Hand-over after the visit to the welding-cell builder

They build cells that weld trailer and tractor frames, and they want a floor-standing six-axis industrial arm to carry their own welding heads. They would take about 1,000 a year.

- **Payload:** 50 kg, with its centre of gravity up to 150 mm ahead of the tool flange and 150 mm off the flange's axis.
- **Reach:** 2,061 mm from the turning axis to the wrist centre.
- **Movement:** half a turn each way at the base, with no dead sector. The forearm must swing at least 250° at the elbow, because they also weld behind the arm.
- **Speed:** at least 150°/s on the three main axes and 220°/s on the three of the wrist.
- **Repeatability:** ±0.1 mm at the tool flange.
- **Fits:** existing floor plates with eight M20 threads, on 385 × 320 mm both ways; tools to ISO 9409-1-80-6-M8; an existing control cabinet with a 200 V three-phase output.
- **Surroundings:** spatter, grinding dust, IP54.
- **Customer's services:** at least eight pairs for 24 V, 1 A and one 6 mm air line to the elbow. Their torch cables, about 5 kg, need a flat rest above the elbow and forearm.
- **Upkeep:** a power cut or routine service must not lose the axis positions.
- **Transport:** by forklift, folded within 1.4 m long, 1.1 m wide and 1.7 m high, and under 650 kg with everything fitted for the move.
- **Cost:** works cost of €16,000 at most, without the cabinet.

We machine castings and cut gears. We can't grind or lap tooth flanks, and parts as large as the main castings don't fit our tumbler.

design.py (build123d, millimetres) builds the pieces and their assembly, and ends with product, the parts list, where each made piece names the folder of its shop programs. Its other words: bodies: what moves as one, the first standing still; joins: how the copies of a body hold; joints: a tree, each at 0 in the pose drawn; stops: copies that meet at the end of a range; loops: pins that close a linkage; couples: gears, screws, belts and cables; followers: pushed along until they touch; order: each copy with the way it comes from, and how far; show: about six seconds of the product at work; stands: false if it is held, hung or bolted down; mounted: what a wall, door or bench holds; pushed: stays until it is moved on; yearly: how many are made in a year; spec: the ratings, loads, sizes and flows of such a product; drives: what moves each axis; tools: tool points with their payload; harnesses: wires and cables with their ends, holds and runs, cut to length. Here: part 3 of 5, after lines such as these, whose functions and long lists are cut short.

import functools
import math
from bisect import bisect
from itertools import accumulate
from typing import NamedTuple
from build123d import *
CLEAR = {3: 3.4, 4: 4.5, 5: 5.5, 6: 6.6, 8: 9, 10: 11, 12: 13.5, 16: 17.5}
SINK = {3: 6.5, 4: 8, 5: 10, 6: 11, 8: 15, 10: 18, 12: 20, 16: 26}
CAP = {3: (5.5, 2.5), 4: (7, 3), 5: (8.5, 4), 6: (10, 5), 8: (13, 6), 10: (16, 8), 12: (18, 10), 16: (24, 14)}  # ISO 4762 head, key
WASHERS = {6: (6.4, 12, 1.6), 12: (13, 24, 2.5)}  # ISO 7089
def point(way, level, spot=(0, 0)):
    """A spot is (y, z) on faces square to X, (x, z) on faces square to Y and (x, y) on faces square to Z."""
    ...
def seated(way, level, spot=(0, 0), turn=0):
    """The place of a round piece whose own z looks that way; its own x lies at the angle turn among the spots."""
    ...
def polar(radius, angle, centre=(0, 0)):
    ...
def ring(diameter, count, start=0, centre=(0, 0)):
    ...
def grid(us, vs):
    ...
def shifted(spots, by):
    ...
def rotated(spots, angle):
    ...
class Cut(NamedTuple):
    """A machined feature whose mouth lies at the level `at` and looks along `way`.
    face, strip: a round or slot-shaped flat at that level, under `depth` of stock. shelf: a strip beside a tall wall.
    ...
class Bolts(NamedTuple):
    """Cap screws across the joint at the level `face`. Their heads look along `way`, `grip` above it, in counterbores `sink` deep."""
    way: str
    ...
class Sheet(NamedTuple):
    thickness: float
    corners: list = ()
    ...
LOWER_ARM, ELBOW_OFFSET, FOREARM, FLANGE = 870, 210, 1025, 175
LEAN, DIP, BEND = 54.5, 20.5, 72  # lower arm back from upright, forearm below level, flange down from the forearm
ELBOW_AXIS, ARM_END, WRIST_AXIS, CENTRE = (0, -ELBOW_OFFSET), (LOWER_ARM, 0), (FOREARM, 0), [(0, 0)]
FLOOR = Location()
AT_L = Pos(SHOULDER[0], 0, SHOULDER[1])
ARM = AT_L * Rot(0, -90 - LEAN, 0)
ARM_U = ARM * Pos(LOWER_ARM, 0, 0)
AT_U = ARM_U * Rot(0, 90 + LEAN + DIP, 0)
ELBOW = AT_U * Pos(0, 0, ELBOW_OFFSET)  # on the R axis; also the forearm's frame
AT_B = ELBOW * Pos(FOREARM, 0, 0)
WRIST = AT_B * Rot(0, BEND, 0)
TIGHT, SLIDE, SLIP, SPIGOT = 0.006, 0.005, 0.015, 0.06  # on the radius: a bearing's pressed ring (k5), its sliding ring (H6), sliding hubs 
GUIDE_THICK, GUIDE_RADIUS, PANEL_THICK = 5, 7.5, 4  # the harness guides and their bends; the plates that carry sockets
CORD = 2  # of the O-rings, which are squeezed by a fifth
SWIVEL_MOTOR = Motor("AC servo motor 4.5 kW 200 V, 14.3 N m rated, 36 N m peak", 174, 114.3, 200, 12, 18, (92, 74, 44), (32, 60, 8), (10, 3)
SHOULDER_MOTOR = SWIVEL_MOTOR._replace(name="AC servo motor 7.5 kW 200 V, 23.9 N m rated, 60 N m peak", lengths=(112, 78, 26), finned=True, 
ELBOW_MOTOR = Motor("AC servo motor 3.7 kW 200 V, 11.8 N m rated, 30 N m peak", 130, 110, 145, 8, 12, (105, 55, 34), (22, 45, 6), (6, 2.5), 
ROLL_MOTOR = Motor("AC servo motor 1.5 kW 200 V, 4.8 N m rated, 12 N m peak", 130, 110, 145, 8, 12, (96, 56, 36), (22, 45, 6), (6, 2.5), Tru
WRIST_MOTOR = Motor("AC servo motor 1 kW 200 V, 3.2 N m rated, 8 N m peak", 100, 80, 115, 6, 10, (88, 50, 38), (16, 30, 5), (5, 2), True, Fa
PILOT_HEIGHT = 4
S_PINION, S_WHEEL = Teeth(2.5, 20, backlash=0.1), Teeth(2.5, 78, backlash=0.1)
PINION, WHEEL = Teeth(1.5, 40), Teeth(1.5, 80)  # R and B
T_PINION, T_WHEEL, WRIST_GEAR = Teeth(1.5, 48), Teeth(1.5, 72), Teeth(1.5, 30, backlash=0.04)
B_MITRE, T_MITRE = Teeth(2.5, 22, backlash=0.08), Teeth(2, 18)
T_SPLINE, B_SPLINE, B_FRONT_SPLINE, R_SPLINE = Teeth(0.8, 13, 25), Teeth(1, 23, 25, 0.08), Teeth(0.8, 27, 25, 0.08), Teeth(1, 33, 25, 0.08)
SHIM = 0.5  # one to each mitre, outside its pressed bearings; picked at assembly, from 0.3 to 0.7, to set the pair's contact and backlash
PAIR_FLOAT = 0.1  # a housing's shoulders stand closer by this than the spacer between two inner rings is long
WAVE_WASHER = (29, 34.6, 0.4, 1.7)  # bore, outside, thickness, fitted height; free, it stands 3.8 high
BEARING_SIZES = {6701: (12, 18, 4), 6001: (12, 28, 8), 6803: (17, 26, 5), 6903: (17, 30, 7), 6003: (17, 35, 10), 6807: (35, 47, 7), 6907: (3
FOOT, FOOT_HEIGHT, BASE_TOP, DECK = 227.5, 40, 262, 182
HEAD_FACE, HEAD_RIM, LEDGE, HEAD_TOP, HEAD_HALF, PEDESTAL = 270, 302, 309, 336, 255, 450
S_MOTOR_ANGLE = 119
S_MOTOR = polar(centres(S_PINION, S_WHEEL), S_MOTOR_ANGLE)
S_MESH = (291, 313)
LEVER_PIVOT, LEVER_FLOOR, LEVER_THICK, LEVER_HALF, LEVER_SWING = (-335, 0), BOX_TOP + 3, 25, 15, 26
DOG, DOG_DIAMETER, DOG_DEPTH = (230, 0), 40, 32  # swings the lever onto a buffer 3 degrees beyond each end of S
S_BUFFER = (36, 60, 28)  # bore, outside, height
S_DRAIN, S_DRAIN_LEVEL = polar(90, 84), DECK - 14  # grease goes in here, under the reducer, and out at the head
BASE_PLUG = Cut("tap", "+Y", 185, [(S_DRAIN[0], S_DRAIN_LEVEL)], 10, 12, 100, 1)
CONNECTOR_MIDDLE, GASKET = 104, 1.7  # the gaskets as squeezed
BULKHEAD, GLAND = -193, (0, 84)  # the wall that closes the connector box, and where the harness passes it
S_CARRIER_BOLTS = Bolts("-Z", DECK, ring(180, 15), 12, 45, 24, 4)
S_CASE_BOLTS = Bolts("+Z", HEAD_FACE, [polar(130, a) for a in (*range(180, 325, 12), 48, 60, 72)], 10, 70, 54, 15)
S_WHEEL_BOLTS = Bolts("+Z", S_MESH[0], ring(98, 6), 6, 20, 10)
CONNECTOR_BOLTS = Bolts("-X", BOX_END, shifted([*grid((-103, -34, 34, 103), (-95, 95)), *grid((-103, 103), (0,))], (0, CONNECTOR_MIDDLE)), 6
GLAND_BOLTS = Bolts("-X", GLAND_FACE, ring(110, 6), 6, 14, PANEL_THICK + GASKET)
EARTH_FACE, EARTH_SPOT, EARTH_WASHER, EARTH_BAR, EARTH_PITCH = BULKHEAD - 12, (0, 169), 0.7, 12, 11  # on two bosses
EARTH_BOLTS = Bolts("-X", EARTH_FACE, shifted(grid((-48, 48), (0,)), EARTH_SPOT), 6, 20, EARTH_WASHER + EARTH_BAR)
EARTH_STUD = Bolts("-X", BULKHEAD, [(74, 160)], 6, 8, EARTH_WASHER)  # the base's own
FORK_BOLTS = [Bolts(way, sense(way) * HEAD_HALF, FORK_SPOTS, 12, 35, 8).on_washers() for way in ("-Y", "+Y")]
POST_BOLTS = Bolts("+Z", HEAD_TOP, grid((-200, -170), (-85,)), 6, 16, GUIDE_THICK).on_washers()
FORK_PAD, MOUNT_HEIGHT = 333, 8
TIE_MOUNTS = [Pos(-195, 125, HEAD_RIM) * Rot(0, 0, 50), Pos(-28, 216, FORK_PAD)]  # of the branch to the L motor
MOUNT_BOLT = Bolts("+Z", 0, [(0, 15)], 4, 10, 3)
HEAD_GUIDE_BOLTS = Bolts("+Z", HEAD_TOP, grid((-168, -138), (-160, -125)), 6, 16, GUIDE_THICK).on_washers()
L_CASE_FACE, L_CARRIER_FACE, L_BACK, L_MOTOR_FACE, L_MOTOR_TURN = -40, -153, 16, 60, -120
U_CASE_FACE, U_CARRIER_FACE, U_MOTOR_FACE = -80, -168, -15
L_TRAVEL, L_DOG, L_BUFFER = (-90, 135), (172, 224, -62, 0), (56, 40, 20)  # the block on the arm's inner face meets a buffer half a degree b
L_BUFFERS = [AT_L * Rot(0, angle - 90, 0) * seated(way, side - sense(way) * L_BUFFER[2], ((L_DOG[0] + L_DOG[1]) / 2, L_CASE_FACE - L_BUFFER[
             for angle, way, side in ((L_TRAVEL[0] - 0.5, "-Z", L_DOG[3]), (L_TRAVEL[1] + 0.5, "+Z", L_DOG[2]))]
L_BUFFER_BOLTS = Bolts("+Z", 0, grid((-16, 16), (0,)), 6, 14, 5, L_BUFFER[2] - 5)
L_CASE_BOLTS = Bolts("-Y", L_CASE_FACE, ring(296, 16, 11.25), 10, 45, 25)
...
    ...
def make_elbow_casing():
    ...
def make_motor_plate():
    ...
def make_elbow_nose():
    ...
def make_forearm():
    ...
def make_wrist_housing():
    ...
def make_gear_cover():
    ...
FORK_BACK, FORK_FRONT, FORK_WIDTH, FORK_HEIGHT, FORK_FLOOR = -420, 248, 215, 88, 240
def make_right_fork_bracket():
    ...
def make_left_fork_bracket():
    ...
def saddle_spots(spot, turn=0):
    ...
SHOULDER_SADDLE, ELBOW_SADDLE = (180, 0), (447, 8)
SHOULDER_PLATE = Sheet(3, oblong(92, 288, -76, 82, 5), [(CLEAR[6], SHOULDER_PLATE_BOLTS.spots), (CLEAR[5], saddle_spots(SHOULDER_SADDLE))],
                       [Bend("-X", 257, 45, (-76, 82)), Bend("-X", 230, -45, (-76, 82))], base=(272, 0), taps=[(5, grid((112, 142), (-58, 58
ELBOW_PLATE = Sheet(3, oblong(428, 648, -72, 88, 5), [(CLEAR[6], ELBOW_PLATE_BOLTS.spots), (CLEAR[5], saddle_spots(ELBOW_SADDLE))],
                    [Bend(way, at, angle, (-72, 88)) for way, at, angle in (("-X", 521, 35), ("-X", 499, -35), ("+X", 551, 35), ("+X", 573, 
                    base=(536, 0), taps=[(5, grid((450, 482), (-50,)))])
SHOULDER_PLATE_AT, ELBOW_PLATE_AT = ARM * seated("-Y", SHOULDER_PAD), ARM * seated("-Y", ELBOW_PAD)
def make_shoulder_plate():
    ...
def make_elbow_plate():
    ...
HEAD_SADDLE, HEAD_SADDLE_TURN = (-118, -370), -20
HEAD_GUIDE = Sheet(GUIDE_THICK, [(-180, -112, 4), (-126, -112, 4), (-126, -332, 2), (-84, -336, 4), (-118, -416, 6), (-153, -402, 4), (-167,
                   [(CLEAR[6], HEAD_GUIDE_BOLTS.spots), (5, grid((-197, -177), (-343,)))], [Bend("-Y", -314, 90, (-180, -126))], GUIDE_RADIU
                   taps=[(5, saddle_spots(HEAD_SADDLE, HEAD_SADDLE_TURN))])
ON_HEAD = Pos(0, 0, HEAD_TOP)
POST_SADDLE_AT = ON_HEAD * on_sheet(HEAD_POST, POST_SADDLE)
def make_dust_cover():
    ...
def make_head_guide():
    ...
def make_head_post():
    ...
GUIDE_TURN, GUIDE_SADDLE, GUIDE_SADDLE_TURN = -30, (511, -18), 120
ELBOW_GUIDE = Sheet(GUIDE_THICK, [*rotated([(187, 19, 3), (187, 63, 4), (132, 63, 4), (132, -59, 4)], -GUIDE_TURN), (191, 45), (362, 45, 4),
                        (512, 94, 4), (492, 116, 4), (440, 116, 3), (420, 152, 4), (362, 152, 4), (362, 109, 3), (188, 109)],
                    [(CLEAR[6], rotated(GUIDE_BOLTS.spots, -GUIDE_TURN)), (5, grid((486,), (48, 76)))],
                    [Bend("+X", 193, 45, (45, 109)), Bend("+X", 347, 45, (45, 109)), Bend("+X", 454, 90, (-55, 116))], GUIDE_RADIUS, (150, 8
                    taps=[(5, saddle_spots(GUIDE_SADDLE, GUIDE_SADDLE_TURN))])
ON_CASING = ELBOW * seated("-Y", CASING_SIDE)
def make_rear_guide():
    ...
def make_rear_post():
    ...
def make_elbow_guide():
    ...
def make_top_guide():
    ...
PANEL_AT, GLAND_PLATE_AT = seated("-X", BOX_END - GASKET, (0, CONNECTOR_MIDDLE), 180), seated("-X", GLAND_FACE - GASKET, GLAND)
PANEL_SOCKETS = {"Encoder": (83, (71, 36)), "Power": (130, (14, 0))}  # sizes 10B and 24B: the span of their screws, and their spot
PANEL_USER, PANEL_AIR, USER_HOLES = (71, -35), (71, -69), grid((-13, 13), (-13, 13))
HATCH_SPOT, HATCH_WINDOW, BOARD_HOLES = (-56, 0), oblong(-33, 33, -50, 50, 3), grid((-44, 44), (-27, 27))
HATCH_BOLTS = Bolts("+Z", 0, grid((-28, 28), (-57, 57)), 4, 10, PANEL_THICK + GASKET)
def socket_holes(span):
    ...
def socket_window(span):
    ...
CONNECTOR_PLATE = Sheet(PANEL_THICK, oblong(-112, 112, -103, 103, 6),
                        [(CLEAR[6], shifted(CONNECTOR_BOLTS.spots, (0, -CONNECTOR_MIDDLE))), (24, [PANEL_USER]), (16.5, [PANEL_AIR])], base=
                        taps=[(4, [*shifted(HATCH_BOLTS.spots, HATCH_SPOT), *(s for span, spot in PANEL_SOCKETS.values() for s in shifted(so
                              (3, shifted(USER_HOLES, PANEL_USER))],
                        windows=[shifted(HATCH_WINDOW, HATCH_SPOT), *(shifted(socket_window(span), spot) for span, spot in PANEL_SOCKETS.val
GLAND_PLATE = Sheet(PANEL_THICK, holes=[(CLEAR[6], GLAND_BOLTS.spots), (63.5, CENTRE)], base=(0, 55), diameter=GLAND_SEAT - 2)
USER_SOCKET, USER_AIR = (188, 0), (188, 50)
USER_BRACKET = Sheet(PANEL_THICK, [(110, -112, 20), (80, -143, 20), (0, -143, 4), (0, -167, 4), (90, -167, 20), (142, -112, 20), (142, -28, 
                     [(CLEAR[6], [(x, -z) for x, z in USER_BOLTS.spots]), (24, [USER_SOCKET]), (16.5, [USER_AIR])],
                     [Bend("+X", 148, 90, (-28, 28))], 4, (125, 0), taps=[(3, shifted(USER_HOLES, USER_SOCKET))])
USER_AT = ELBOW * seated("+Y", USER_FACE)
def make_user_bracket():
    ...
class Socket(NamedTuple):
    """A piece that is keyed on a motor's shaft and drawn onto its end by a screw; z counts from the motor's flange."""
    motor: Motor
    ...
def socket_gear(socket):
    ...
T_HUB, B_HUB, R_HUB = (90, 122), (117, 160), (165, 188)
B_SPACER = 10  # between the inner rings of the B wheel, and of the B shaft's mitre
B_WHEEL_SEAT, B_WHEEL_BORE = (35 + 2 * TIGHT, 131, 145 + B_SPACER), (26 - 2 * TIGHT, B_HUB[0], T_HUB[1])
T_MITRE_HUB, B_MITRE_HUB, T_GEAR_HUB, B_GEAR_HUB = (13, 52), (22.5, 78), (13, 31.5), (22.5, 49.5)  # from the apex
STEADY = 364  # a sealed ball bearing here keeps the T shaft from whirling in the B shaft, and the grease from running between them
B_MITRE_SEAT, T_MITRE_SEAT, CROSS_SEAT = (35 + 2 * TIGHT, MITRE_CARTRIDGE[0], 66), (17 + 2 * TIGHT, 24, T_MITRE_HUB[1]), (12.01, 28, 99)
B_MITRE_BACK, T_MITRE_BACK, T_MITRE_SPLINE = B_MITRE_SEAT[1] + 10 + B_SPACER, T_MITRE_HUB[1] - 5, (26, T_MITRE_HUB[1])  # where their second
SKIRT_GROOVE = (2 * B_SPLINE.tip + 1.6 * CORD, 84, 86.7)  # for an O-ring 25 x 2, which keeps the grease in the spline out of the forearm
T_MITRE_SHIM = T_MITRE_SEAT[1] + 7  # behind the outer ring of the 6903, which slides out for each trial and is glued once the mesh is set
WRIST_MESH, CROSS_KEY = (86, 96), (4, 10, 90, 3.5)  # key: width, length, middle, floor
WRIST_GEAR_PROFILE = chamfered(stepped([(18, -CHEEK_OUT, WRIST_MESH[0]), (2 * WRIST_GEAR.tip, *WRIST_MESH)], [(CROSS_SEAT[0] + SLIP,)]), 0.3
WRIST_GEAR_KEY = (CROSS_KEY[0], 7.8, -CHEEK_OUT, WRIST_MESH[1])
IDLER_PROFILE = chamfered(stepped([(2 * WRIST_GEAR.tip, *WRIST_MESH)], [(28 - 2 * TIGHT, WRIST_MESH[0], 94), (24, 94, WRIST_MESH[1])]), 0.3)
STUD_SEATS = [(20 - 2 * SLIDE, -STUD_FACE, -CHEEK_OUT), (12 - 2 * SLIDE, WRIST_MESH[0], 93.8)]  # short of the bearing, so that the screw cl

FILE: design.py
STUD_PROFILE = chamfered(stepped([STUD_SEATS[0], (16, -CHEEK_OUT, WRIST_MESH[0]), STUD_SEATS[1]], [(CLEAR[STUD_BOLT.m],)]), 0.3)


def make_wrist_gear():
    with BuildPart() as gear:
        turned("Z", WRIST_GEAR_PROFILE)
        keyway(*WRIST_GEAR_KEY)
        cut_teeth(WRIST_GEAR, *WRIST_MESH)
    return gear.part


def make_idler_gear():
    with BuildPart() as gear:
        turned("Z", IDLER_PROFILE)
        cut_teeth(WRIST_GEAR, *WRIST_MESH)
    return gear.part


def round_piece(axis, profile, cuts=(), rows=()):
    with BuildPart() as piece:
        turned(axis, profile)
        grooves(rows)
        machine(cuts)
    return piece.part


def make_idler_stud():
    return round_piece("Z", STUD_PROFILE)


# Each cross shaft comes out whole in its trunnion or cartridge, under whose flange its shim lies
CROSS_SPACER = (CROSS_SEAT[1] + 8, -CHEEK_OUT - 8)
CARTRIDGE_LAND = (24, PAIR_FLOAT - CROSS_SPACER[1], -CROSS_SPACER[0])
CARTRIDGE_BORE = [(28 + 2 * SLIDE, CHEEK_OUT, CARTRIDGE_LAND[1]), CARTRIDGE_LAND, (28 + 2 * SLIDE, CARTRIDGE_LAND[2], -CROSS_SEAT[1])]
TRUNNION_SHOULDER = (56, TRUNNION_FACE - SHIM)  # with its shim it passes the seal, whose lip a cone of 20 degrees then lifts onto the seat
TRUNNION_SEAT = (60 + 2 * TIGHT, CHEEK_OUT, TRUNNION_SHOULDER[1] - 5.5)
TRUNNION_PROFILE = chamfered(stepped([TRUNNION_SEAT, TRUNNION_SHOULDER, (40 - 2 * SLIP, TRUNNION_SHOULDER[1], -CROSS_SEAT[1])], CARTRIDGE_BORE))
CARTRIDGE_PROFILE = chamfered(stepped([(60, CHEEK_OUT, CARTRIDGE_FACE - SHIM), (40 - 2 * SLIP, CARTRIDGE_FACE - SHIM, -CROSS_SEAT[1])], CARTRIDGE_BORE))
WHEEL_LAND = (43, B_WHEEL_SEAT[1] + 7, B_WHEEL_SEAT[2] - 7 - PAIR_FLOAT)
WHEEL_CARTRIDGE_BORE = [(47 + 2 * SLIDE, B_WHEEL_SEAT[1], WHEEL_LAND[1]), WHEEL_LAND, (47 + 2 * SLIDE, WHEEL_LAND[2], B_WHEEL_SEAT[2])]
WHEEL_CARTRIDGE_PILOT, WHEEL_FLANGE = (56 - 2 * SLIDE, B_WHEEL_SEAT[1], BRIDGE_SEAT), BRIDGE_SEAT + WHEEL_CARTRIDGE_BOLTS.grip
WHEEL_CARTRIDGE_PROFILE = chamfered(stepped([WHEEL_CARTRIDGE_PILOT, (78, BRIDGE_SEAT, WHEEL_FLANGE), (55, WHEEL_FLANGE, B_WHEEL_SEAT[2])], WHEEL_CARTRIDGE_BORE))
MITRE_LAND = (43, B_MITRE_BACK - B_SPACER, B_MITRE_BACK - PAIR_FLOAT)
MITRE_CARTRIDGE_BORE = [(55 + 2 * SLIDE, MITRE_CARTRIDGE[0], MITRE_LAND[1]), MITRE_LAND, (47 + 2 * SLIDE, MITRE_LAND[2], MITRE_CARTRIDGE[1])]
MITRE_CARTRIDGE_SEAT = (62 - 2 * SLIDE, *MITRE_CARTRIDGE)
LOCK_OFFSET = 0.5  # of the vee from the screws' axes, so that they draw with any shim
LOCK_GROOVE = [(r, LOCK_LEVEL - LOCK_OFFSET + side * (r - LOCK_TIP + 1 + LOCK_OFFSET)) for side in (-1, 1) for r in (LOCK_TIP - LOCK_OFFSET, MITRE_CARTRIDGE_SEAT[0] / 2)[::side]]
MITRE_CARTRIDGE_PROFILE = chamfered([*stepped([MITRE_CARTRIDGE_SEAT])[:1], *LOCK_GROOVE, *stepped([MITRE_CARTRIDGE_SEAT], MITRE_CARTRIDGE_BORE)[1:]])
SPACER_PROFILE = chamfered(stepped([(19.5, T_MITRE_SHIM, T_MITRE_BACK)], [(17.1,)]), 0.2)
CROSS_SPACER_PROFILE = chamfered(stepped([(16, *CROSS_SPACER)], [(12.1,)]), 0.2)
B_SPACER_PROFILE = chamfered(stepped([(38.5, 0, B_SPACER)], [(35.1,)]), 0.2)
FLANGE_SHIM = Sheet(SHIM, holes=[(CLEAR[4], CARTRIDGE_BOLTS.spots), (40.3, CENTRE)], base=(25, 0), diameter=TRUNNION_SHOULDER[0])
BEARING_SHIM = Sheet(SHIM, holes=[(26.3, CENTRE)], base=(14, 0), diameter=29.8)
TUBE_TRACK, TUBE_GROOVE = (70, DECK + 14, HEAD_TOP + 4), (72 - 1.6 * CORD, DECK + 6, DECK + 8.7)
TUBE_PROFILE = chamfered(stepped([(80 - 2 * SLIP, DECK - 5, DECK), (71.9, DECK, TUBE_TRACK[1]), TUBE_TRACK], [(62,)]), 1)
BUSH_PROFILE = [(28, -14), (30.5, -14), (31.04, -13.5), (31.04, 0), (34, 0), (34, 7), (33, 8), (31, 8), (28, 2)]  # flared, in each mouth of the tube
POST_PROFILE = chamfered(stepped([(20, 0, SUPPORT - POST_FOOT)], [(CLEAR[8],)]))
DOG_SEAT = (DOG_DIAMETER + 0.05, LEVER_FLOOR + 2, HEAD_FOOT + DOG_DEPTH)
DOG_PROFILE = chamfered(stepped([DOG_SEAT]), 2)
U_SLEEVE = (26, 34, 5, 19.5)  # bore, outside, and its ends above the casing
U_PIN_PROFILE = chamfered(stepped([(U_STOP_SPIGOT[0] - 2 * SLIP, 1 - U_STOP_SPIGOT[1], 0), (U_SLEEVE[1], 0, U_SLEEVE[2]), (U_SLEEVE[0], *U_SLEEVE[2:])],
                                  [(CLEAR[10], 1 - U_STOP_SPIGOT[1], 9), (SINK[10], 9, U_SLEEVE[3])]), beyond=CLEAR[10] / 2)


def make_trunnion():
    return round_piece("Y", TRUNNION_PROFILE, TRUNNION_BOLTS.holes())


def make_bearing_cartridge():
    return round_piece("Y", CARTRIDGE_PROFILE, CARTRIDGE_BOLTS.holes())


def make_wheel_cartridge():
    return round_piece("Z", WHEEL_CARTRIDGE_PROFILE, WHEEL_CARTRIDGE_BOLTS.holes())


def make_mitre_cartridge():
    return round_piece("Z", MITRE_CARTRIDGE_PROFILE)


def make_mitre_spacer():
    return round_piece("Z", SPACER_PROFILE)


def make_cross_spacer():
    return round_piece("Z", CROSS_SPACER_PROFILE)


def make_b_spacer():
    return round_piece("Z", B_SPACER_PROFILE)


def make_flange_shim():
    return folded(FLANGE_SHIM)


def make_bearing_shim():
    return folded(BEARING_SHIM)


def make_tube_bush():
    return round_piece("Z", BUSH_PROFILE)


def make_stop_pin():
    return round_piece("Z", U_PIN_PROFILE)


def make_cable_tube():
    return round_piece("Z", TUBE_PROFILE, rows=[TUBE_GROOVE])


def make_stop_dog():
    return round_piece("Z", DOG_PROFILE)


def make_support_post():
    return round_piece("Z", POST_PROFILE)


B_COVER_PROFILE = chamfered([(93, B_COVER), (93, 103), (60, B_CAP + 7), (52.5, B_CAP + 7), (52.5, B_CAP), (38, B_CAP), (38, 105), (71, 105), (75, 101.5), (75, B_COVER)])
B_COVER_CUTS = [*B_COVER_BOLTS.holes(), *B_CAP_BOLTS.threads()]
B_CAP_PROFILE, B_CAP_CUTS = chamfered(stepped([(76 - 2 * SPIGOT, B_CAP - 3, B_CAP), (104, B_CAP, B_CAP + 7)])), [*B_CAP_BOLTS.holes(), CAP_PLUG]


def make_round_cover():
    return round_piece("Y", B_COVER_PROFILE, B_COVER_CUTS)


def make_round_cap():
    return round_piece("Y", B_CAP_PROFILE, B_CAP_CUTS)


# Tool face to ISO 9409-1-80-6-M8
FLANGE_PROFILE = chamfered(stepped([(100, T_OUTPUT - 2, FLANGE)], [(84, T_OUTPUT - 2, T_OUTPUT), (50, T_OUTPUT, FLANGE)]))
FLANGE_CUTS = [*FLANGE_BOLTS.holes(), Cut("tap", "+X", FLANGE, ring(80, 6), 8, 13), Cut("ream", "+X", FLANGE, [polar(40, 30)], 8, 7, 8.5)]


def make_tool_flange():
    return round_piece("X", FLANGE_PROFILE, FLANGE_CUTS)


POINTER = Sheet(1.5, both_sides([(135, 16, 1), (145, 16, 1), (145, 7, 1), (168, 7, 1)]), [(CLEAR[3], POINTER_BOLTS.spots), (3, [(164, 0)])], base=(150, 0))
ROLL_POINTER = Sheet(1.5, oblong(294, 336, -13, 13, 2), [(CLEAR[3], ROLL_POINTER_BOLTS.spots)], base=(320, 0))


def make_zero_pointer():
    return folded(POINTER)


def make_roll_pointer():
    return folded(ROLL_POINTER)


# ---- Bought units

def motor_levels(motor):
    """Where the stator, the brake and the encoder end, behind the flange."""
    return [-sum(motor.lengths[:k]) for k in (1, 2, 3)]


def motor_sockets(motor):
    """The mouths of the power socket and of the encoder socket (M17), each looking along its own z."""
    stator, brake, encoder = motor_levels(motor)
    half = motor.square / 2
    if motor.axial:
        return seated("-Z", stator + 12, (half + 16, -19)), seated("-Z", stator - 20, (half + 13, 20))
    return seated("+X", half + 20, (0, stator + motor.plug_at)), seated("+X", half + 6, (0, (brake + encoder) / 2))


def motor_outline(motor, inset, flat):
    side, flat = motor.square / 2 - inset, flat * motor.square / 2
    return both_sides([(-side, flat, 6), (-flat, side, 6), (flat, side, 6), (side, flat, 6)])


def socket_shell(place, d, length, bore):
    with BuildPart(mode=Mode.PRIVATE) as shell:
        turned("Z", stepped([(d, -length, 0)], [(0, -length, -1), (bore, -1, 0)]))
    add(place * shell.part)


def make_motor_stator(motor):
    half, end, spots = motor.square / 2, motor_levels(motor)[0], ring(motor.circle, 4, 45)
    side, flat = half - 2, 0.56 * half
    with BuildPart() as stator:
        pad("Z", -motor.flange, end, motor_outline(motor, 2, 0.56), edge=2)
        machine([Cut("face", "-Z", -motor.flange, spots, SINK[motor.m] + 4, -end)])
        for a in range(0, 360, 90):
            machine([Cut("face", "-Z", -motor.flange - 8, [tuple(Vector(side + 0.5 - k, s * (flat - 3 + k)).rotate(Axis.Z, a))[:2] for s in (-1, 1) for k in (0, 5)], 3, -end - motor.flange - 22)])
        pad("Z", 0, -motor.flange, oblong(-half, half, -half, half, half / 4.5))
        turned("Z", chamfered(oblong(0, motor.pilot / 2 - SLIP, 0, PILOT_HEIGHT)))
        if motor.axial:
            pad("X", side - 8, half + 31, oblong(-34, -4, end + 26, end + 56, 4), edge=3.5)
        else:
            pad("X", side - 8, half + 4, shifted(oblong(-23, 23, -23, 23, 4), (0, end + motor.plug_at)))
        socket_shell(motor_sockets(motor)[0], motor.plug + 3, 18, motor.plug - 3)
        turned("Z", stepped([(motor.shaft[0] + 0.1, end, end + 14), (half + 1, end + 14, -20), (motor.shaft[0] + 0.1, -20, PILOT_HEIGHT)]), mode=Mode.SUBTRACT)
        machine(motor.bolts("-Z", 0).holes())
    return stator.part


def make_motor_rotor(motor):
    (d, length, m), (stator, brake, _), (width, height) = motor.shaft, motor_levels(motor), motor.key
    with BuildPart() as rotor:
        turned("Z", chamfered(stepped([(9, brake - 12, stator - 16), (0.7 * motor.square, stator - 16, stator - 10), (d, stator - 10, stator + 18),
                                       (motor.square / 2, stator + 18, -24), (d - 2 * SLIP, -24, length)])))
        pad("X", 0, d / 2 + height, oblong(-width / 2 + 0.01, width / 2 - 0.01, 9, length - 4, width / 2 - 0.1))
        machine(Socket(motor, []).screw.threads())
    return rotor.part


def make_motor_brake(motor):
    half, (start, end, _) = motor.square / 2, motor_levels(motor)
    with BuildPart() as brake:
        if motor.finned:
            turned("Z", [(0, end), (half - 8, end, 3), (half - 8, start - 26), (half - 3, start - 26, 1), (half - 3, start, 1), (0, start)])
            pad("Z", start - 28, end + 4, [polar(half - r, 9 * k + a) for k in range(40) for r, a in ((7, -2.5), (1, -1.5), (1, 1.5), (7, 2.5))])
        else:
            pad("Z", start, end, motor_outline(motor, 3, 0.62), edge=4)
            machine([Cut("face", "-Z", start, ring(motor.circle, 4, 45), SINK[motor.m] + 4, start - end)])
            for spot in grid((4 - half, half - 4), (-0.5 * half, 0.5 * half)):  # tie screws
                boss("Z", start - 1, end + 10, [spot[::-1]], motor.m + 2, 1, 0)
        turned("Z", stepped([(9.2, end, start - 16.2), (0.7 * motor.square + 2, start - 16.2, start - 9.8), (motor.shaft[0] + 2, start - 9.8, start)]), mode=Mode.SUBTRACT)
        if motor.axial:
            pad("X", half - 14, half + 25, oblong(8, 32, start - 10, start - 1, 2), edge=1.5)
            socket_shell(motor_sockets(motor)[1], 20, 11, 15)
    return brake.part


def make_motor_encoder(motor):
    half, (_, start, end) = motor.square / 2, motor_levels(motor)
    with BuildPart() as encoder:
        turned("Z", [(0, end), (40, end, 5), (42, start - 6), (46, start - 6), (46, start), (36, start), (36, start - 14), (0, start - 14)])
        boss("Z", start - 5, end + 6, ring(80, 4, 45), 12, 1)
        if not motor.axial:
            pad("X", 38, half - 8, oblong(-16, 16, end + 1, start - 1, 4))
            socket_shell(motor_sockets(motor)[1], 20, 16, 15)
    return encoder.part


class Reducer(NamedTuple):
    """Case and carrier part at the radius `split`, where the main bearings lie; the O-ring sits on a spigot."""
    # Its discs, pins, grease ways and own lip seals are not drawn
    name: str
    axis: str
    split: float
    case: list
    carrier: list
    bearings: tuple  # half section, levels
    seal: tuple  # radius, level
    case_cuts: list
    carrier_cuts: list
    kg: tuple  # case, carrier, input, one bearing
    journals: tuple = (0, 0, ())  # radius, half section and levels of the two ball bearings that carry its input shaft
    end_wall: tuple = ()  # bore and inner face of the wall with which a case that is the output closes round the input shaft


REDUCERS = {
    "S": Reducer("hollow cycloidal reducer 37 to 1, 1500 N m", "Z", 108, [(256, 192, 240), (284, 240, HEAD_FACE), (228 - 2 * SPIGOT, HEAD_FACE, 280)],
                 [(108 - SPIGOT, DECK), (108 - SPIGOT, 276), (46, 276), (46, 240), (50, 240), (50, 222), (36, 222), (36, DECK)], (9, (206, 256)), (114, 275),
                 S_CASE_BOLTS.threads(), [*S_CARRIER_BOLTS.threads(), Cut("drill", "-Z", DECK, [S_DRAIN], 8, 94)], (11.5, 18, 1.6, 0.8)),
    "L": Reducer("cycloidal reducer 161 to 1, 3700 N m", "Y", 125, [(270, -145, -65), (320, -65, L_CASE_FACE), (270 - 2 * SPIGOT, L_CASE_FACE, -22)],
                 [(125 - SPIGOT, L_CARRIER_FACE), (125 - SPIGOT, -26), (18, -26), (18, L_CARRIER_FACE)], (6, (-118, -54)), (135, -31),
                 L_CASE_BOLTS.holes(), [*L_ARM_BOLTS.threads(), *L_BIG_BOLTS.threads(), Cut("seat", "-Y", L_CARRIER_FACE, L_DOWELS, 8, 16)], (11.5, 31, 1.4, 0.5)),
    "U": Reducer("cycloidal reducer 141 to 1, 1600 N m", "Y", 92, [(202, -160, -102), (238, -102, U_CASE_FACE), (202 - 2 * SPIGOT, U_CASE_FACE, -68)],
                 [(92 - SPIGOT, U_CARRIER_FACE), (92 - SPIGOT, -72), (14, -72), (14, U_CARRIER_FACE)], (5, (-134, -91)), (101, -74),
                 U_CASE_BOLTS.holes(), [*U_ARM_BOLTS.threads(), Cut("seat", "-Y", U_CARRIER_FACE, U_DOWELS, 8, 16)], (5.5, 12.5, 0.6, 0.25)),
    # The three of the wrist come greased and sealed, each with a pair of main bearings and an input shaft that runs in two bearings of its own
    "R": Reducer("sealed hollow cycloidal reducer 51 to 1, 156 across, 400 N m, 800 peak, tilting moment 1660 N m, 3320 peak", "X", 58,
                 [(134, R_SEAT + 10, 338), (156, 338, R_OUTPUT), (128 - 2 * SPIGOT, R_OUTPUT, R_OUTPUT + 3)],
                 [(58 - SPIGOT, R_SEAT), (58 - SPIGOT, R_OUTPUT), (20.1, R_OUTPUT), (20.1, R_SEAT)], (6, (321, 359)), (58, R_SEAT + 4),
                 FOREARM_BOLTS.threads(), R_FIXED_BOLTS.threads(), (2.7, 3.9, 0.5, 0.2), (20, 4, (R_SEAT + 7, R_OUTPUT - 7)), (40.4, R_OUTPUT + 0.5)),
    "B": Reducer("sealed cycloidal reducer 51 to 1, 180 across, 340 N m, 680 peak", "Y", 68, [(150 - 2 * SPIGOT, 61, B_FLANGE), (180, B_FLANGE, B_COVER), (150 - 2 * SPIGOT, B_COVER, 101)],
                 [(32 - SLIP, B_FACE - 4), (32 - SLIP, B_FACE), (68 - SPIGOT, B_FACE), (68 - SPIGOT, 98.5), (17.6, 98.5), (17.6, B_FACE - 4)], (3.5, (66, 92)), (75, 71),
                 [*B_COVER_BOLTS.holes(), Cut("seat", "+Y", 101, rotated(B_THROUGH_BOLTS.spots, BEND), 12, 2.5)], [*B_FIXED_BOLTS.threads(), *B_THROUGH_BOLTS.holes()],
                 (2.2, 3.9, 0.45, 0.08), (17.5, 4, (58, 92)), (35.4, 99)),
    "T": Reducer("sealed cycloidal reducer 51 to 1, 122 across, 170 N m, 340 peak", "X", 42, [(100 - 2 * SLIP, T_FLOOR + 1, T_FACE), (122, T_FACE, 160)],
                 [(42 - SLIP, T_FLOOR + 1), (42 - SLIP, T_OUTPUT), (0, T_OUTPUT), (0, 161), (10.1, 161), (10.1, 122), (12, 122), (12, T_FLOOR + 1)], (4, (122, 153)), (50, 128),
                 [*T_CASE_BOLTS.holes(), Cut("face", "-Y", POINTER_BOLTS.face, [(146, 0)], 60, 3), *POINTER_BOLTS.threads()], FLANGE_BOLTS.threads(), (1.4, 1.7, 0.1, 0.06), (10, 4, (128, 155))),
}


def race(radius, half, at=0):
    return [(radius - half, at), (radius, at - half), (radius + half, at), (radius, at + half)]


def races(axis, radius, half, levels, play=0):
    for at in levels:
        turned(axis, race(radius, half + play, at), mode=Mode.SUBTRACT)


def reducer_part(unit, profile, cuts, play):
    radius, at = unit.seal
    with BuildPart() as part:
        turned(unit.axis, chamfered(profile))
        races(unit.axis, unit.split, *unit.bearings, play)
        races(unit.axis, *unit.journals, play)
        turned(unit.axis, oblong(radius - 0.8 * CORD, radius, at - 0.68 * CORD, at + 0.68 * CORD), mode=Mode.SUBTRACT)
        machine(cuts)
    return part.part


def make_reducer_case(unit):
    bore, start, end = 2 * unit.split + 0.2, unit.case[0][1], unit.case[-1][2]
    inside = [(bore, start, unit.end_wall[1]), (*unit.end_wall, end)] if unit.end_wall else [(bore,)]
    return reducer_part(unit, stepped(unit.case, inside), unit.case_cuts, 0)


def make_reducer_carrier(unit):
    return reducer_part(unit, unit.carrier, unit.carrier_cuts, 0.05)


def make_reducer_bearing(unit):
    return round_piece(unit.axis, race(unit.split, unit.bearings[0]))


def make_input_bearing(unit):
    return round_piece(unit.axis, race(*unit.journals[:2]))


def o_ring(axis, radius, at):
    """On a spigot of that radius."""
    with BuildPart() as seal:
        with Locations(seated(axis, at)):
            Torus(radius - 0.3 * CORD, CORD / 2)
    return seal.part


def make_reducer_o_ring(unit):
    return o_ring(unit.axis, *unit.seal)


def make_tube_o_ring():
    d, start, end = TUBE_GROOVE
    return o_ring("Z", d / 2 + 0.8 * CORD, (start + end) / 2)


def make_mitre_o_ring():
    d, start, end = SKIRT_GROOVE
    return o_ring("Z", d / 2 - 0.2 * CORD, (start + end) / 2)


def make_s_reducer_centre_gear():
    return round_piece("Z", chamfered(stepped([(99.9, 222.05, 239.95), (91.9, 239.95, 277), (112, 277, S_MESH[0]), (82 - 2 * SLIP, S_MESH[0], S_MESH[0] + 6)], [(72,)])), S_WHEEL_BOLTS.threads(13))


def make_l_reducer_input_gear():
    return socket_gear(Socket(SHOULDER_MOTOR, [(50, 6, 76), (35, 76, 200)]))


def make_u_reducer_input_gear():
    return socket_gear(Socket(ELBOW_MOTOR, [(38, 6, 54), (27, 54, 145)]))


def make_r_reducer_input_shaft():
    with BuildPart() as shaft:
        turned("X", chamfered(stepped([(66, R_INPUT, R_SEAT - 1), (40, R_SEAT - 1, R_OUTPUT + 2)], [(44, R_INPUT, R_INPUT + 4), (28, R_INPUT + 4, R_OUTPUT + 2)])))
        races("X", *REDUCERS["R"].journals)
        machine(R_SLEEVE_BOLTS.threads(9))
    return shaft.part


B_HUB_BOLT, T_HUB_BOLT = Bolts("-Z", B_GEAR_HUB[0] + 0.5, CENTRE, 6, 14, 2.5), Bolts("-Z", T_GEAR_HUB[0] + 0.5, CENTRE, 4, 8, 1.5)


def input_shaft(unit, apex, spline, hub, bolt, end):
    """With a splined stub, on which a screw draws the mitre against its shim; z counts from the apex."""
    radius, half, levels = unit.journals
    with BuildPart() as shaft:
        turned("Z", stepped([(2 * spline.tip, bolt.face, hub[1] + SHIM), (2 * radius, hub[1] + SHIM, end - apex)]))
        races("Z", radius, half, [at - apex for at in levels])
        machine(bolt.threads())
        cut_teeth(spline, bolt.face, hub[1])
    return shaft.part


def make_b_reducer_input_shaft():
    return input_shaft(REDUCERS["B"], 0, B_SPLINE, B_GEAR_HUB, B_HUB_BOLT, 101)


def make_t_reducer_input_shaft():
    return input_shaft(REDUCERS["T"], SECOND[0], T_SPLINE, T_GEAR_HUB, T_HUB_BOLT, 160)


def make_bearing_ring(size, outer):
    bore, outside, width = BEARING_SIZES[size]
    split = bore + 0.32 * (outside - bore)
    r, ball = split / 2 + 0.05 * outer, width / 6
    track = [(r, 0), (r, width / 2 - ball), (r + ball, width / 2), (r, width / 2 + ball), (r, width)]  # the row of balls is drawn with the inner ring
    return round_piece("Z", chamfered([(outside / 2, 0), (outside / 2, width), *track[::-1]] if outer else [*track, (bore / 2, width), (bore / 2, 0)], 0.3))


def make_shaft_seal(bore, outside, width):
    r, h = bore / 2, (outside - bore) / 2
    lip = [(0.93, 0), (1, 0.1), (1, 0.9), (0.93, 1), (0.72, 1), (0.72, 0.28), (0.35, 0.28), (0.35, 0.95), (0.2, 0.95), (0, 0.72), (0.2, 0.28), (0.2, 0)]
    return round_piece("Z", [(r + a * h, b * width) for a, b in lip])

def make_sealing_cap():
    return round_piece("Z", chamfered([(31, -8), (31, 0), (0, 0), (0, -2), (29, -2), (29, -8)]))


@functools.cache
def make_screw(m, length):
    head, key = CAP[m]
    tip = min(0.12 * m, 0.6)
    with BuildPart() as screw:
        turned("Z", [(0, -length), (m / 2 - tip, -length), (m / 2, tip - length), (m / 2, 0), (head / 2, 0), (head / 2, 0.9 * m), (head / 2 - 0.09 * m, m), (0, m)])
        hexagon(key, 0.45 * m, m, Mode.SUBTRACT)
    return screw.part


def make_dowel(d, length):
    return round_piece("Z", chamfered(oblong(0, d / 2, 0, length), d / 10))


def make_circlip(groove, width, thickness):
    with BuildPart() as clip:
        with BuildSketch():
            with Locations((0, 0.2 * width)):
                Circle(groove / 2 + 0.8 * width)
            with Locations((0, -groove / 2 - 0.4 * width)):
                RectangleRounded(3.6 * width, 1.8 * width, 0.5 * width)
            Circle(groove / 2, mode=Mode.SUBTRACT)
            Rectangle(width, groove, align=(Align.CENTER, Align.MAX), mode=Mode.SUBTRACT)
            with Locations([(s * 1.15 * width, -groove / 2 - 0.6 * width) for s in (-1, 1)]):
                Circle(0.35 * width, mode=Mode.SUBTRACT)
        extrude(amount=thickness)
    return clip.part


def make_key():
    with BuildPart() as key:
        with BuildSketch():
            SlotOverall(CROSS_KEY[1], CROSS_KEY[0])
        extrude(amount=CROSS_KEY[0])
    return key.part


def make_washer(bore, outside, thickness):
    return round_piece("Z", oblong(bore / 2, outside / 2, 0, thickness))


def make_wave_washer():
    bore, outside, thickness, height = WAVE_WASHER
    wave = (height - thickness) / 2
    rims = [Edge.make_spline([(*polar(d / 2, a), wave + polar(wave, 3 * a)[0]) for a in range(0, 360, 10)], periodic=True) for d in (bore, outside)]
    with BuildPart() as washer:
        extrude(Face.make_surface_from_curves(*rims), thickness, dir=(0, 0, 1))
    return washer.part


def make_lock_screw():
    with BuildPart() as screw:
        turned("Z", [(0, -20), (1, -20), (4, -17), (4, -0.5), (3.5, 0), (0, 0)])
        hexagon(4, -5, 0, Mode.SUBTRACT)
    return screw.part


def make_post_stud():
    with BuildPart() as stud:
        turned("Z", chamfered(oblong(0, 4, -20, 0), 0.6))
        hexagon(4, -5, 0, Mode.SUBTRACT)
    return stud.part


def make_earth_bar():
    terminals = grid([EARTH_PITCH * k for k in range(-3, 4)], (0,))
    with BuildPart() as bar:
        pad("Z", 0, EARTH_BAR, oblong(-55, 55, -6, 6))
        boss("Z", EARTH_BAR - 1, EARTH_BAR + 4, terminals, 8, 1, 0)  # the slotted heads of its terminal screws
        pad("Z", EARTH_BAR + 2.5, EARTH_BAR + 4, oblong(-55, 55, -0.6, 0.6), mode=Mode.SUBTRACT)
        machine([Cut("seat", "+Y", EARTH_BAR / 2, shifted(terminals, (0, EARTH_BAR / 2)), 7, EARTH_BAR - 1),
                 Cut("drill", "+Z", EARTH_BAR, shifted(EARTH_BOLTS.spots, (0, -EARTH_SPOT[1])), CLEAR[6], EARTH_BAR)])
    return bar.part


def make_earth_lock_washer():
    with BuildPart() as washer:
        pad("Z", 0, EARTH_WASHER, [polar(r, 30 * k + a) for k in range(12) for r, a in ((4.4, -9), (5.5, -9), (5.5, 9), (4.4, 9))])
        machine([Cut("drill", "+Z", EARTH_WASHER, CENTRE, 6.4, EARTH_WASHER)])
    return washer.part


def make_grease_plug():
    with BuildPart() as plug:
        turned("Z", chamfered(oblong(0, 5, -7, 0)))
        hexagon(5, -4, 0, Mode.SUBTRACT)
    return plug.part


def make_lever_screw():
    with BuildPart() as screw:
        turned("Z", chamfered(stepped([(12, -18, 0), (16, 0, 16), (24, 16, 27)])))
        hexagon(8, 21, 27, Mode.SUBTRACT)
    return screw.part


def make_s_buffer():
    bore, outside, height = S_BUFFER
    return round_piece("Z", chamfered(stepped([(outside, 0, height)], [(bore,)]), 3))


def make_l_buffer():
    length, width, height = L_BUFFER
    with BuildPart() as buffer:
        pad("Z", 0, height, oblong(-length / 2, length / 2, -width / 2, width / 2, 4), edge=2)
        machine(L_BUFFER_BOLTS.holes())
    return buffer.part


def make_u_buffer():
    bore, outside, start, end = U_SLEEVE
    return round_piece("Z", [(bore / 2, start), (outside / 2, start), (outside / 2, end, 2), (bore / 2, end)])


def make_saddle():
    r, t = WRAP / 2, SADDLE_THICK
    with BuildPart() as saddle:
        pad("Z", 0, t, oblong(-15, 15, -41, 41, 3))
        for half, out in ((15, r + t), (4, r + t + 1.5)):
            pad("X", -half, half, [(-out, t), (out, t), (out, r + out, out - 0.1), (-out, r + out, out - 0.1)])
        pad("X", -15, 15, [(-r, 0), (r, 0), (r, WRAP - 0.4, r - 0.1), (-r, WRAP - 0.4, r - 0.1)], mode=Mode.SUBTRACT)
        machine(SADDLE_BOLTS.holes())
    return saddle.part


SADDLE_BOLTS, WRAP_LENGTH = Bolts("+Z", 0, saddle_spots((0, 0)), 5, 8, SADDLE_THICK), 56


def make_cable_wrap(bore):
    return round_piece("X", oblong(bore / 2, WRAP / 2, -WRAP_LENGTH / 2, WRAP_LENGTH / 2))


def make_cable_tie(d):
    with BuildPart() as tie:
        turned("Z", oblong(d / 2, d / 2 + 1.3, -2.4, 2.4))
        pad("X", d / 2 + 0.5, d / 2 + 6, oblong(-4, 4, -4, 4, 1.5), edge=0.5)  # its head
    return tie.part


def make_tie_mount():
    with BuildPart() as mount:
        pad("Z", 0, MOUNT_BOLT.grip, oblong(-8, 8, -6, 21, 3))
        pad("Z", 0, MOUNT_HEIGHT, oblong(-7, 7, -4, 4, 2), edge=0.5)
        pad("Y", -5, 5, oblong(-4, 4, MOUNT_BOLT.grip, 5.5), mode=Mode.SUBTRACT)
        machine(MOUNT_BOLT.holes())
    return mount.part


def make_lock_nut():
    with BuildPart() as nut:
        hexagon(8, 0, 4.7)
        turned("Z", [(0, 4.7), (3.75, 4.7), (3.75, 6.2, 0.6), (0, 6.2)])
        machine([Cut("drill", "+Z", 6.2, CENTRE, 5, 6.2)])
    return nut.part


def make_cable_gland():
    with BuildPart() as gland:
        turned("Z", [(0, -15), (31.5, -15), (31.5, 40, 5), (0, 40)])
        hexagon(68, 0, 6)
        hexagon(68, 16, 32)
        turned("Z", stepped([(52, -15, 10), (TRUNK, 10, 40)]), mode=Mode.SUBTRACT)
    return gland.part


def make_panel_nut(thread, across, height):
    with BuildPart() as nut:
        hexagon(across, 0, height)
        machine([Cut("drill", "+Z", height, CENTRE, thread, height)])
    return nut.part


def socket_bolts(span):
    return Bolts("+Z", 0, socket_holes(span), 4, 10, 4)


USER_SOCKET_BOLTS = Bolts("+Z", 0, USER_HOLES, 3, 8, 2.5)
BOARD_SIZE, BOARD_BOLTS = (96, 62, 1.6), Bolts("+Z", 0, BOARD_HOLES, 3, 6, 1.6)
CELLS, HOLDER_PEGS = grid((-25,), (12.5, -5)), [(2.75, 6), (49.25, -6)]  # plus poles of the two AA holders


def make_base_socket(span):
    """Bulkhead housing of a rectangular connector, with its insert and locking lever; span is that of its screws."""
    half = span / 2
    with BuildPart() as socket:
        pad("Z", 0, 4, oblong(-21.5, 21.5, -half - 5, half + 5, 4))
        pad("Z", 4, 28, oblong(-21.5, 21.5, 5 - half, half - 5, 5))
        pad("Z", 0, -12, oblong(-17, 17, 9.5 - half, half - 9.5, 3))
        pad("Z", 16, 28, oblong(-18, 18, 8.5 - half, half - 8.5, 3), mode=Mode.SUBTRACT)
        lever = [(half - 11.5, 10, 3), (half - 11.5, 36, 3), (half - 21.5, 36, 3), (half - 23.5, 20, 2)]
        for side in (-1, 1):
            pad("X", side * 21, side * 24, [*lever, *((-u, v, r) for u, v, r in lever[::-1])])
        machine(socket_bolts(span).holes())
    return socket.part


def make_user_socket():
    with BuildPart() as socket:
        pad("Z", 0, 2.5, oblong(-17, 17, -17, 17, 3))
        turned("Z", chamfered([(0, -12), (11.5, -12), (11.5, 20), (9.5, 20), (9.5, 8), (0, 8)]))
        machine(USER_SOCKET_BOLTS.holes())
    return socket.part


def make_socket_gasket(span):
    with BuildPart() as seal:
        pad("Z", -GASKET, 2 - GASKET, oblong(-21.5, 21.5, -span / 2 - 5, span / 2 + 5, 4))
        pad("Z", -GASKET, 2 - GASKET, socket_window(span), mode=Mode.SUBTRACT)
        machine([Cut("drill", "+Z", 2 - GASKET, socket_holes(span), CLEAR[4], 2)])
    return seal.part


def make_user_gasket():
    with BuildPart() as seal:
        pad("Z", -GASKET, 2 - GASKET, oblong(-17, 17, -17, 17, 3))
        machine([Cut("drill", "+Z", 2 - GASKET, spots, d, 2) for spots, d in ((USER_HOLES, CLEAR[3]), (CENTRE, 24))])
    return seal.part


def make_air_union():
    with BuildPart() as union:
        turned("Z", chamfered(stepped([(16, -18, 6), (15, 6, 16)])))
        hexagon(19, 0, 6)
        machine([Cut("drill", "+Z", 16, CENTRE, 6, 34)])
    return union.part


def make_standoff():
    with BuildPart() as standoff:
        hexagon(5.5, 0, 10)
        turned("Z", oblong(0, 1.5, -4, 0))
        machine([Cut("seat", "+Z", 10, CENTRE, 3, 6)])
    return standoff.part


def make_battery_board():
    length, width, thickness = BOARD_SIZE
    with BuildPart() as board:
        pad("Z", 0, thickness, oblong(-length / 2, length / 2, -width / 2, width / 2))
        machine([Cut("drill", "+Z", thickness, BOARD_HOLES, 3.2, thickness), *(Cut("drill", "+Z", thickness, shifted(HOLDER_PEGS, spot), 2.6, thickness) for spot in CELLS)])
    return board.part


# ---- Where everything sits

def meshing(wheel, pinion, toward):
    """The turn of a pinion that lies at the angle `toward` from a wheel with a tooth at 0, within one of its teeth."""
    return (toward + 180 + 180 / pinion.count + toward * wheel.count / pinion.count) % (360 / pinion.count)


ALONG = ELBOW * seated("+X", 0)  # pieces on the R axis
FROM_APEX = AT_B * seated("-X", 0)
B_INPUT_AT = AT_B * seated("+Y", 0, turn=180 + 180 / B_MITRE.count)
T_INPUT_AT = WRIST * seated("+X", SECOND[0])
CROSS_AT = [AT_B * seated("-Y", 0, turn=180 + 180 / T_MITRE.count), WRIST * seated("-Y", 0, SECOND, 180 / T_MITRE.count)]
FIRST_GEAR_TURN = 180 + 180 / T_MITRE.count - BEND
IDLER_AT = WRIST * seated("-Y", 0, IDLER, 180 / WRIST_GEAR.count - FIRST_GEAR_TURN)

# axis: motor, its place, its rotor's place, the piece on its shaft, the body that carries it
MOTORS = {
    "S": (SWIVEL_MOTOR, seated("-Z", PEDESTAL, S_MOTOR, 180), seated("-Z", PEDESTAL, S_MOTOR, meshing(S_WHEEL, S_PINION, S_MOTOR_ANGLE)), "S pinion-1", "head"),
    "L": (SHOULDER_MOTOR, AT_L * seated("-Y", L_MOTOR_FACE, turn=L_MOTOR_TURN), AT_L * seated("-Y", L_MOTOR_FACE), "L reducer input gear-1", "head"),
    "U": (ELBOW_MOTOR, AT_U * seated("-Y", U_MOTOR_FACE, turn=180), AT_U * seated("-Y", U_MOTOR_FACE), "U reducer input gear-1", "elbow"),
    "R": (ROLL_MOTOR, ELBOW * seated("+X", R_MOTOR_FACE, R_MOTOR, 90), ELBOW * seated("+X", R_MOTOR_FACE, R_MOTOR, meshing(WHEEL, PINION, 180)), "R pinion-1", "elbow"),
    "B": (WRIST_MOTOR, ELBOW * seated("+X", PLATE_BACK, B_MOTOR), ELBOW * seated("+X", PLATE_BACK, B_MOTOR, meshing(WHEEL, PINION, 300)), "B pinion-1", "elbow"),
    "T": (WRIST_MOTOR, ELBOW * seated("+X", PLATE_BACK, T_MOTOR), ELBOW * seated("+X", PLATE_BACK, T_MOTOR, meshing(T_WHEEL, T_PINION, 60)), "T pinion-1", "elbow"),
}
MOTOR_COPIES = {"S": "S motor {}-1", "L": "L motor {}-1", "U": "U motor {}-1", "R": "R motor {}-1", "B": "Wrist motor {}-1", "T": "Wrist motor {}-2"}

BRIDGE_AT, U_STOP_AT = ALONG * Rot(0, 0, BRIDGE_TURN), ELBOW * seated("-Y", CASING_SIDE, U_STOP)

# size, place, the copies that hold the outer and the inner ring
BEARINGS = {
    "S pinion": (6010, MOTORS["S"][2] * Pos(0, 0, 46), "Head-1", "S pinion-1"),
    "R sleeve": (6807, ALONG * Pos(0, 0, R_HUB[1]), "Elbow casing-1", "R sleeve-1"),
    "B mitre front": (6907, FROM_APEX * Pos(0, 0, B_MITRE_SEAT[1]), "Mitre cartridge-1", "B shaft mitre-1"),
    "B mitre back": (6807, FROM_APEX * Pos(0, 0, B_MITRE_BACK), "Mitre cartridge-1", "B shaft mitre-1"),
    "T mitre front": (6903, FROM_APEX * Pos(0, 0, T_MITRE_SEAT[1]), "B shaft mitre-1", "T mitre-1"),
    "T mitre back": (6803, FROM_APEX * Pos(0, 0, T_MITRE_BACK), "B shaft mitre-1", "T mitre-1"),
    "steady": (6701, ALONG * Pos(0, 0, STEADY), "B shaft-1", "T shaft-1"),
    "B wheel back": (6807, ALONG * Pos(0, 0, WHEEL_CARTRIDGE_BORE[0][1]), "Wheel cartridge-1", "B wheel-1"),
    "B wheel front": (6807, ALONG * Pos(0, 0, WHEEL_LAND[1] + B_SPACER), "Wheel cartridge-1", "B wheel-1"),
    "T wheel front": (6803, ALONG * Pos(0, 0, B_HUB[0]), "B wheel-1", "T wheel-1"),
    "T wheel back": (6003, ALONG * Pos(0, 0, T_HUB[0]), "Motor plate-1", "T wheel-1"),
    "cheek": (6812, AT_B * seated("+Y", CHEEK_BEARING), "Wrist housing-1", "Trunnion-1"),
    "idler": (6001, IDLER_AT * Pos(0, 0, WRIST_MESH[0]), "Idler gear-1", "Idler stud-1"),
    **{f"cross {k + 1} {end}": (6001, CROSS_AT[k] * Pos(0, 0, z), host, f"Cross shaft-{k + 1}")
       for k, host in enumerate(("Trunnion-1", "Bearing cartridge-1")) for end, z in (("in", CROSS_SEAT[1]), ("out", CROSS_SPACER[1]))},
}
# How the outer and the inner ring are fixed; of all other bearings the inner ring is pressed, and the outer one slides into its seat
RING_JOINS = {"T wheel front": ("press", None), "idler": ("press", None), "T mitre front": ("glue", "press"), "steady": (None, "glue")}

GUIDE_AT = ON_CASING * Rot(0, 0, GUIDE_TURN)
SADDLES = [(ON_HEAD * on_sheet(HEAD_GUIDE, HEAD_SADDLE) * Rot(0, 0, HEAD_SADDLE_TURN), "head"),
           (SHOULDER_PLATE_AT * on_sheet(SHOULDER_PLATE, SHOULDER_SADDLE), "lower arm"),
           (ELBOW_PLATE_AT * on_sheet(ELBOW_PLATE, ELBOW_SADDLE), "lower arm"),
           (GUIDE_AT * on_sheet(ELBOW_GUIDE, GUIDE_SADDLE) * Rot(0, 0, GUIDE_SADDLE_TURN), "elbow"), (POST_SADDLE_AT, "head")]
WRAPS = ["Cable wrap-1", "Cable wrap-2", "Cable wrap-3", "Cable wrap-4", "Trunk wrap-1"]
SADDLE_NUTS = [place * seated("-Z", -SHOULDER_PLATE.thickness, spot) for place, body in SADDLES if body == "lower arm" for spot in SADDLE_BOLTS.spots]
# The gland's cap and the earth bar's screws look toward the opening of the box
GLAND_AT, EARTH_AT = GLAND_PLATE_AT * Pos(0, 0, GLAND_PLATE.thickness), seated("-X", EARTH_FACE - EARTH_WASHER, EARTH_SPOT)
PANEL = PANEL_AT * Pos(0, 0, CONNECTOR_PLATE.thickness)
SOCKETS_AT = {name: PANEL * Pos(*spot, GASKET) for name, (_, spot) in PANEL_SOCKETS.items()}
USER_SOCKETS_AT, AIR_AT = ([PANEL * Pos(*below, seal), USER_AT * on_sheet(USER_BRACKET, above) * Pos(0, 0, -USER_BRACKET.thickness - seal) * Rot(180, 0, 0)]
                           for below, above, seal in ((PANEL_USER, USER_SOCKET, GASKET), (PANEL_AIR, USER_AIR, 0)))
HATCH_AT = PANEL * Pos(*HATCH_SPOT, GASKET)
BOARD_AT = HATCH_AT * seated("-Z", -10, turn=90)
PLUGS = [(frame * seated(cut.way, cut.at, spot), body) for frame, cuts, body in (
    (FLOOR, [BASE_PLUG], "base"), (FLOOR, (*HEAD_PLUGS, PEDESTAL_PLUG), "head"), (ARM, ARM_PLUGS, "lower arm"), (ELBOW, (*CASING_PLUGS, U_DRAIN), "elbow"),
    (ELBOW, NOSE_PLUGS, "forearm"), (WRIST, (COVER_PLUG, CAP_PLUG, *WRIST_PLUGS), "wrist"))
    for cut in cuts for spot in cut.spots]
ARM_DOWELS = [*[ARM * seated("-Y", L_CARRIER_FACE + 15, spot) for spot in L_DOWELS], *[ARM_U * seated("-Y", U_CARRIER_FACE + 15, spot) for spot in U_DOWELS]]
LOCK_SCREWS = [ELBOW * turn * seated("-Z", -LOCK_TIP - 20, LOCK_TAP.spots[0]) for turn in LOCK_TURNS]

# frame, screws, body
SCREWS = {
    "S carrier": (FLOOR, S_CARRIER_BOLTS, "base"), "S case": (FLOOR, S_CASE_BOLTS, "head"), "S wheel": (FLOOR, S_WHEEL_BOLTS, "S input"),
    "connector plate": (FLOOR, CONNECTOR_BOLTS, "base"), "gland plate": (FLOOR, GLAND_BOLTS.about(GLAND), "base"), "board": (BOARD_AT, BOARD_BOLTS, "base"),
    "earth": (FLOOR, EARTH_BOLTS, "base"), "earth stud": (FLOOR, EARTH_STUD, "base"), "hatch": (PANEL, HATCH_BOLTS.about(HATCH_SPOT), "base"),
    "right fork": (FLOOR, FORK_BOLTS[0], "head"), "left fork": (FLOOR, FORK_BOLTS[1], "head"), "post": (FLOOR, POST_BOLTS, "head"), "head guide": (FLOOR, HEAD_GUIDE_BOLTS, "head"),
    **{f"tie mount {k + 1}": (place, MOUNT_BOLT, "head") for k, place in enumerate(TIE_MOUNTS)},
    "L case": (AT_L, L_CASE_BOLTS, "head"), "L arm": (ARM, L_ARM_BOLTS, "lower arm"), "L arm big": (ARM, L_BIG_BOLTS, "lower arm"),
    "U case": (AT_U, U_CASE_BOLTS, "elbow"), "U arm": (ARM_U, U_ARM_BOLTS, "lower arm"),
    "shoulder plate": (ARM, SHOULDER_PLATE_BOLTS, "lower arm"), "elbow plate": (ARM, ELBOW_PLATE_BOLTS, "lower arm"),
    "motor plate": (ELBOW, PLATE_BOLTS, "elbow"), "nose": (ELBOW, NOSE_BOLTS, "elbow"), "R fixed": (ELBOW, R_FIXED_BOLTS, "elbow"), "R sleeve": (ELBOW, R_SLEEVE_BOLTS, "R input"),
    "forearm": (ELBOW, FOREARM_BOLTS, "forearm"), "elbow guide": (ELBOW, GUIDE_BOLTS, "elbow"), "top guide": (ELBOW, TOP_GUIDE_BOLTS, "elbow"),
    "user bracket": (ELBOW, USER_BOLTS, "elbow"), "rear guide": (ELBOW, REAR_BOLTS, "elbow"), "U buffer": (ELBOW, U_BUFFER_BOLT, "elbow"),
    "ear": (ELBOW, EAR_BOLTS, "elbow"), "support": (ELBOW, SUPPORT_BOLTS, "elbow"), "tail": (ELBOW, TAIL_BOLTS, "elbow"),
    "bridge": (ELBOW, BRIDGE_BOLTS, "elbow"), "wheel cartridge": (BRIDGE_AT, WHEEL_CARTRIDGE_BOLTS, "elbow"), "roll pointer": (ELBOW, ROLL_POINTER_BOLTS, "elbow"),
    "B through": (AT_B, B_THROUGH_BOLTS, "forearm"), "stud": (WRIST, STUD_BOLT, "wrist"), **{f"L buffer {k + 1}": (place, L_BUFFER_BOLTS, "head") for k, place in enumerate(L_BUFFERS)},
    "B fixed": (AT_B, B_FIXED_BOLTS, "forearm"), "trunnion": (AT_B, TRUNNION_BOLTS, "forearm"), "B cover": (WRIST, B_COVER_BOLTS, "wrist"), "B cap": (WRIST, B_CAP_BOLTS, "wrist"),
    "cartridge": (WRIST, CARTRIDGE_BOLTS.about(SECOND), "wrist"), "gear cover": (WRIST, COVER_BOLTS, "wrist"), "T case": (WRIST, T_CASE_BOLTS, "wrist"),

    "pointer": (WRIST, POINTER_BOLTS, "wrist"), "flange": (WRIST, FLANGE_BOLTS, "flange"), "B hub": (B_INPUT_AT, B_HUB_BOLT, "B input"), "T hub": (T_INPUT_AT, T_HUB_BOLT, "T input"),
    **{f"{axis} motor": (place, motor.bolts("-Z", 0), body) for axis, (motor, place, _, _, body) in MOTORS.items()},
    **{f"{axis} shaft": (place, Socket(motor, []).screw, f"{axis} rotor") for axis, (motor, _, place, _, _) in MOTORS.items()},
    **{f"saddle {k + 1}": (place, SADDLE_BOLTS._replace(length=12) if body == "lower arm" else SADDLE_BOLTS, body) for k, (place, body) in enumerate(SADDLES)},
    **{f"{name} socket": (SOCKETS_AT[name], socket_bolts(span), "base") for name, (span, _) in PANEL_SOCKETS.items()},
    **{f"user socket {k + 1}": (USER_SOCKETS_AT[k], USER_SOCKET_BOLTS, body) for k, body in enumerate(("base", "elbow"))},
}
PAINTED = {"S case", "L case", "L arm", "L arm big", "U case", "U arm", "nose", "forearm", "U buffer", "B fixed", "B cover", "B cap", "gear cover", "T case"}  # sprayed with the robot


def screw_piece(key):
    bolts = SCREWS[key][1]
    return f"{'Blue screw' if key in PAINTED else 'Screw'} M{bolts.m}x{bolts.length}"


def screws(piece):
    return [frame * place * make_screw(bolts.m, bolts.length) for key, (frame, bolts, _) in SCREWS.items() if screw_piece(key) == piece for place in bolts.places()]


def washers(m):
    places = [frame * place for frame, bolts, _ in SCREWS.values() if bolts.washer and bolts.m == m for place in bolts.places()]
    return copies(make_washer(*WASHERS[m]), [place * Pos(0, 0, -WASHERS[m][2]) for place in places])


def bearing_rings(size, outer):
    part = make_bearing_ring(size, outer)
    return [row[1] * part for row in BEARINGS.values() if row[0] == size]


def motor_parts(make, motor):
    part = make(motor)
    return [row[2 if make is make_motor_rotor else 1] * part for row in MOTORS.values() if row[0] is motor]


def main_bearings(frame, axis):
    unit = REDUCERS[axis]
    return copies(make_reducer_bearing(unit), [frame * Pos(point(unit.axis, at)) for at in unit.bearings[1]])


def input_bearings(frame, axis):
    unit = REDUCERS[axis]
    return copies(make_input_bearing(unit), [frame * Pos(point(unit.axis, at)) for at in unit.journals[2]])


def copies(part, places):
    return [place * part for place in places]


if __name__ == "__main__":
    assembly = Compound(children=[
        make_base(),  # Base-1
        make_head(),  # Head-1
        ARM * make_lower_arm(),  # Lower arm-1
        ELBOW * make_elbow_casing(),  # Elbow casing-1
        ELBOW * make_motor_plate(),  # Motor plate-1
        ELBOW * make_elbow_nose(),  # Elbow nose-1
        ELBOW * make_forearm(),  # Forearm-1
        WRIST * make_wrist_housing(),  # Wrist housing-1
        WRIST * make_gear_cover(),  # Gear cover-1
        WRIST * make_round_cover(),  # Round cover-1
        WRIST * make_round_cap(),  # Round cap-1
        WRIST * make_tool_flange(),  # Tool flange-1
        WRIST * seated("-Y", POINTER_BOLTS.face) * make_zero_pointer(),  # Zero pointer-1
        ELBOW * seated("+Y", ROLL_POINTER_BOLTS.face) * make_roll_pointer(),  # Roll pointer-1
        Pos(0, -HEAD_HALF, FORK_FLOOR) * make_right_fork_bracket(),  # Right fork bracket-1
        Pos(0, HEAD_HALF, FORK_FLOOR) * make_left_fork_bracket(),  # Left fork bracket-1
        SHOULDER_PLATE_AT * make_shoulder_plate(),  # Shoulder plate-1
        ELBOW_PLATE_AT * make_elbow_plate(),  # Elbow plate-1
        ON_HEAD * make_head_guide(),  # Head guide-1
        ON_HEAD * make_head_post(),  # Head post-1
        make_dust_cover(),  # Dust cover-1
        GUIDE_AT * make_elbow_guide(),  # Elbow guide-1
        ON_CASING * make_top_guide(),  # Top guide-1
        ELBOW * seated("+X", REAR_BOLTS.face - GUIDE_THICK) * make_rear_guide(),  # Rear guide-1
        *copies(make_rear_post(), [ELBOW * seated("-X", PLATE_BACK, spot) for spot in REAR_SPOTS]),  # Rear post
        *copies(make_post_stud(), [ELBOW * seated("-X", PLATE_BACK - 10, spot) for spot in REAR_SPOTS]),  # Post stud
        USER_AT * make_user_bracket(),  # User bracket-1
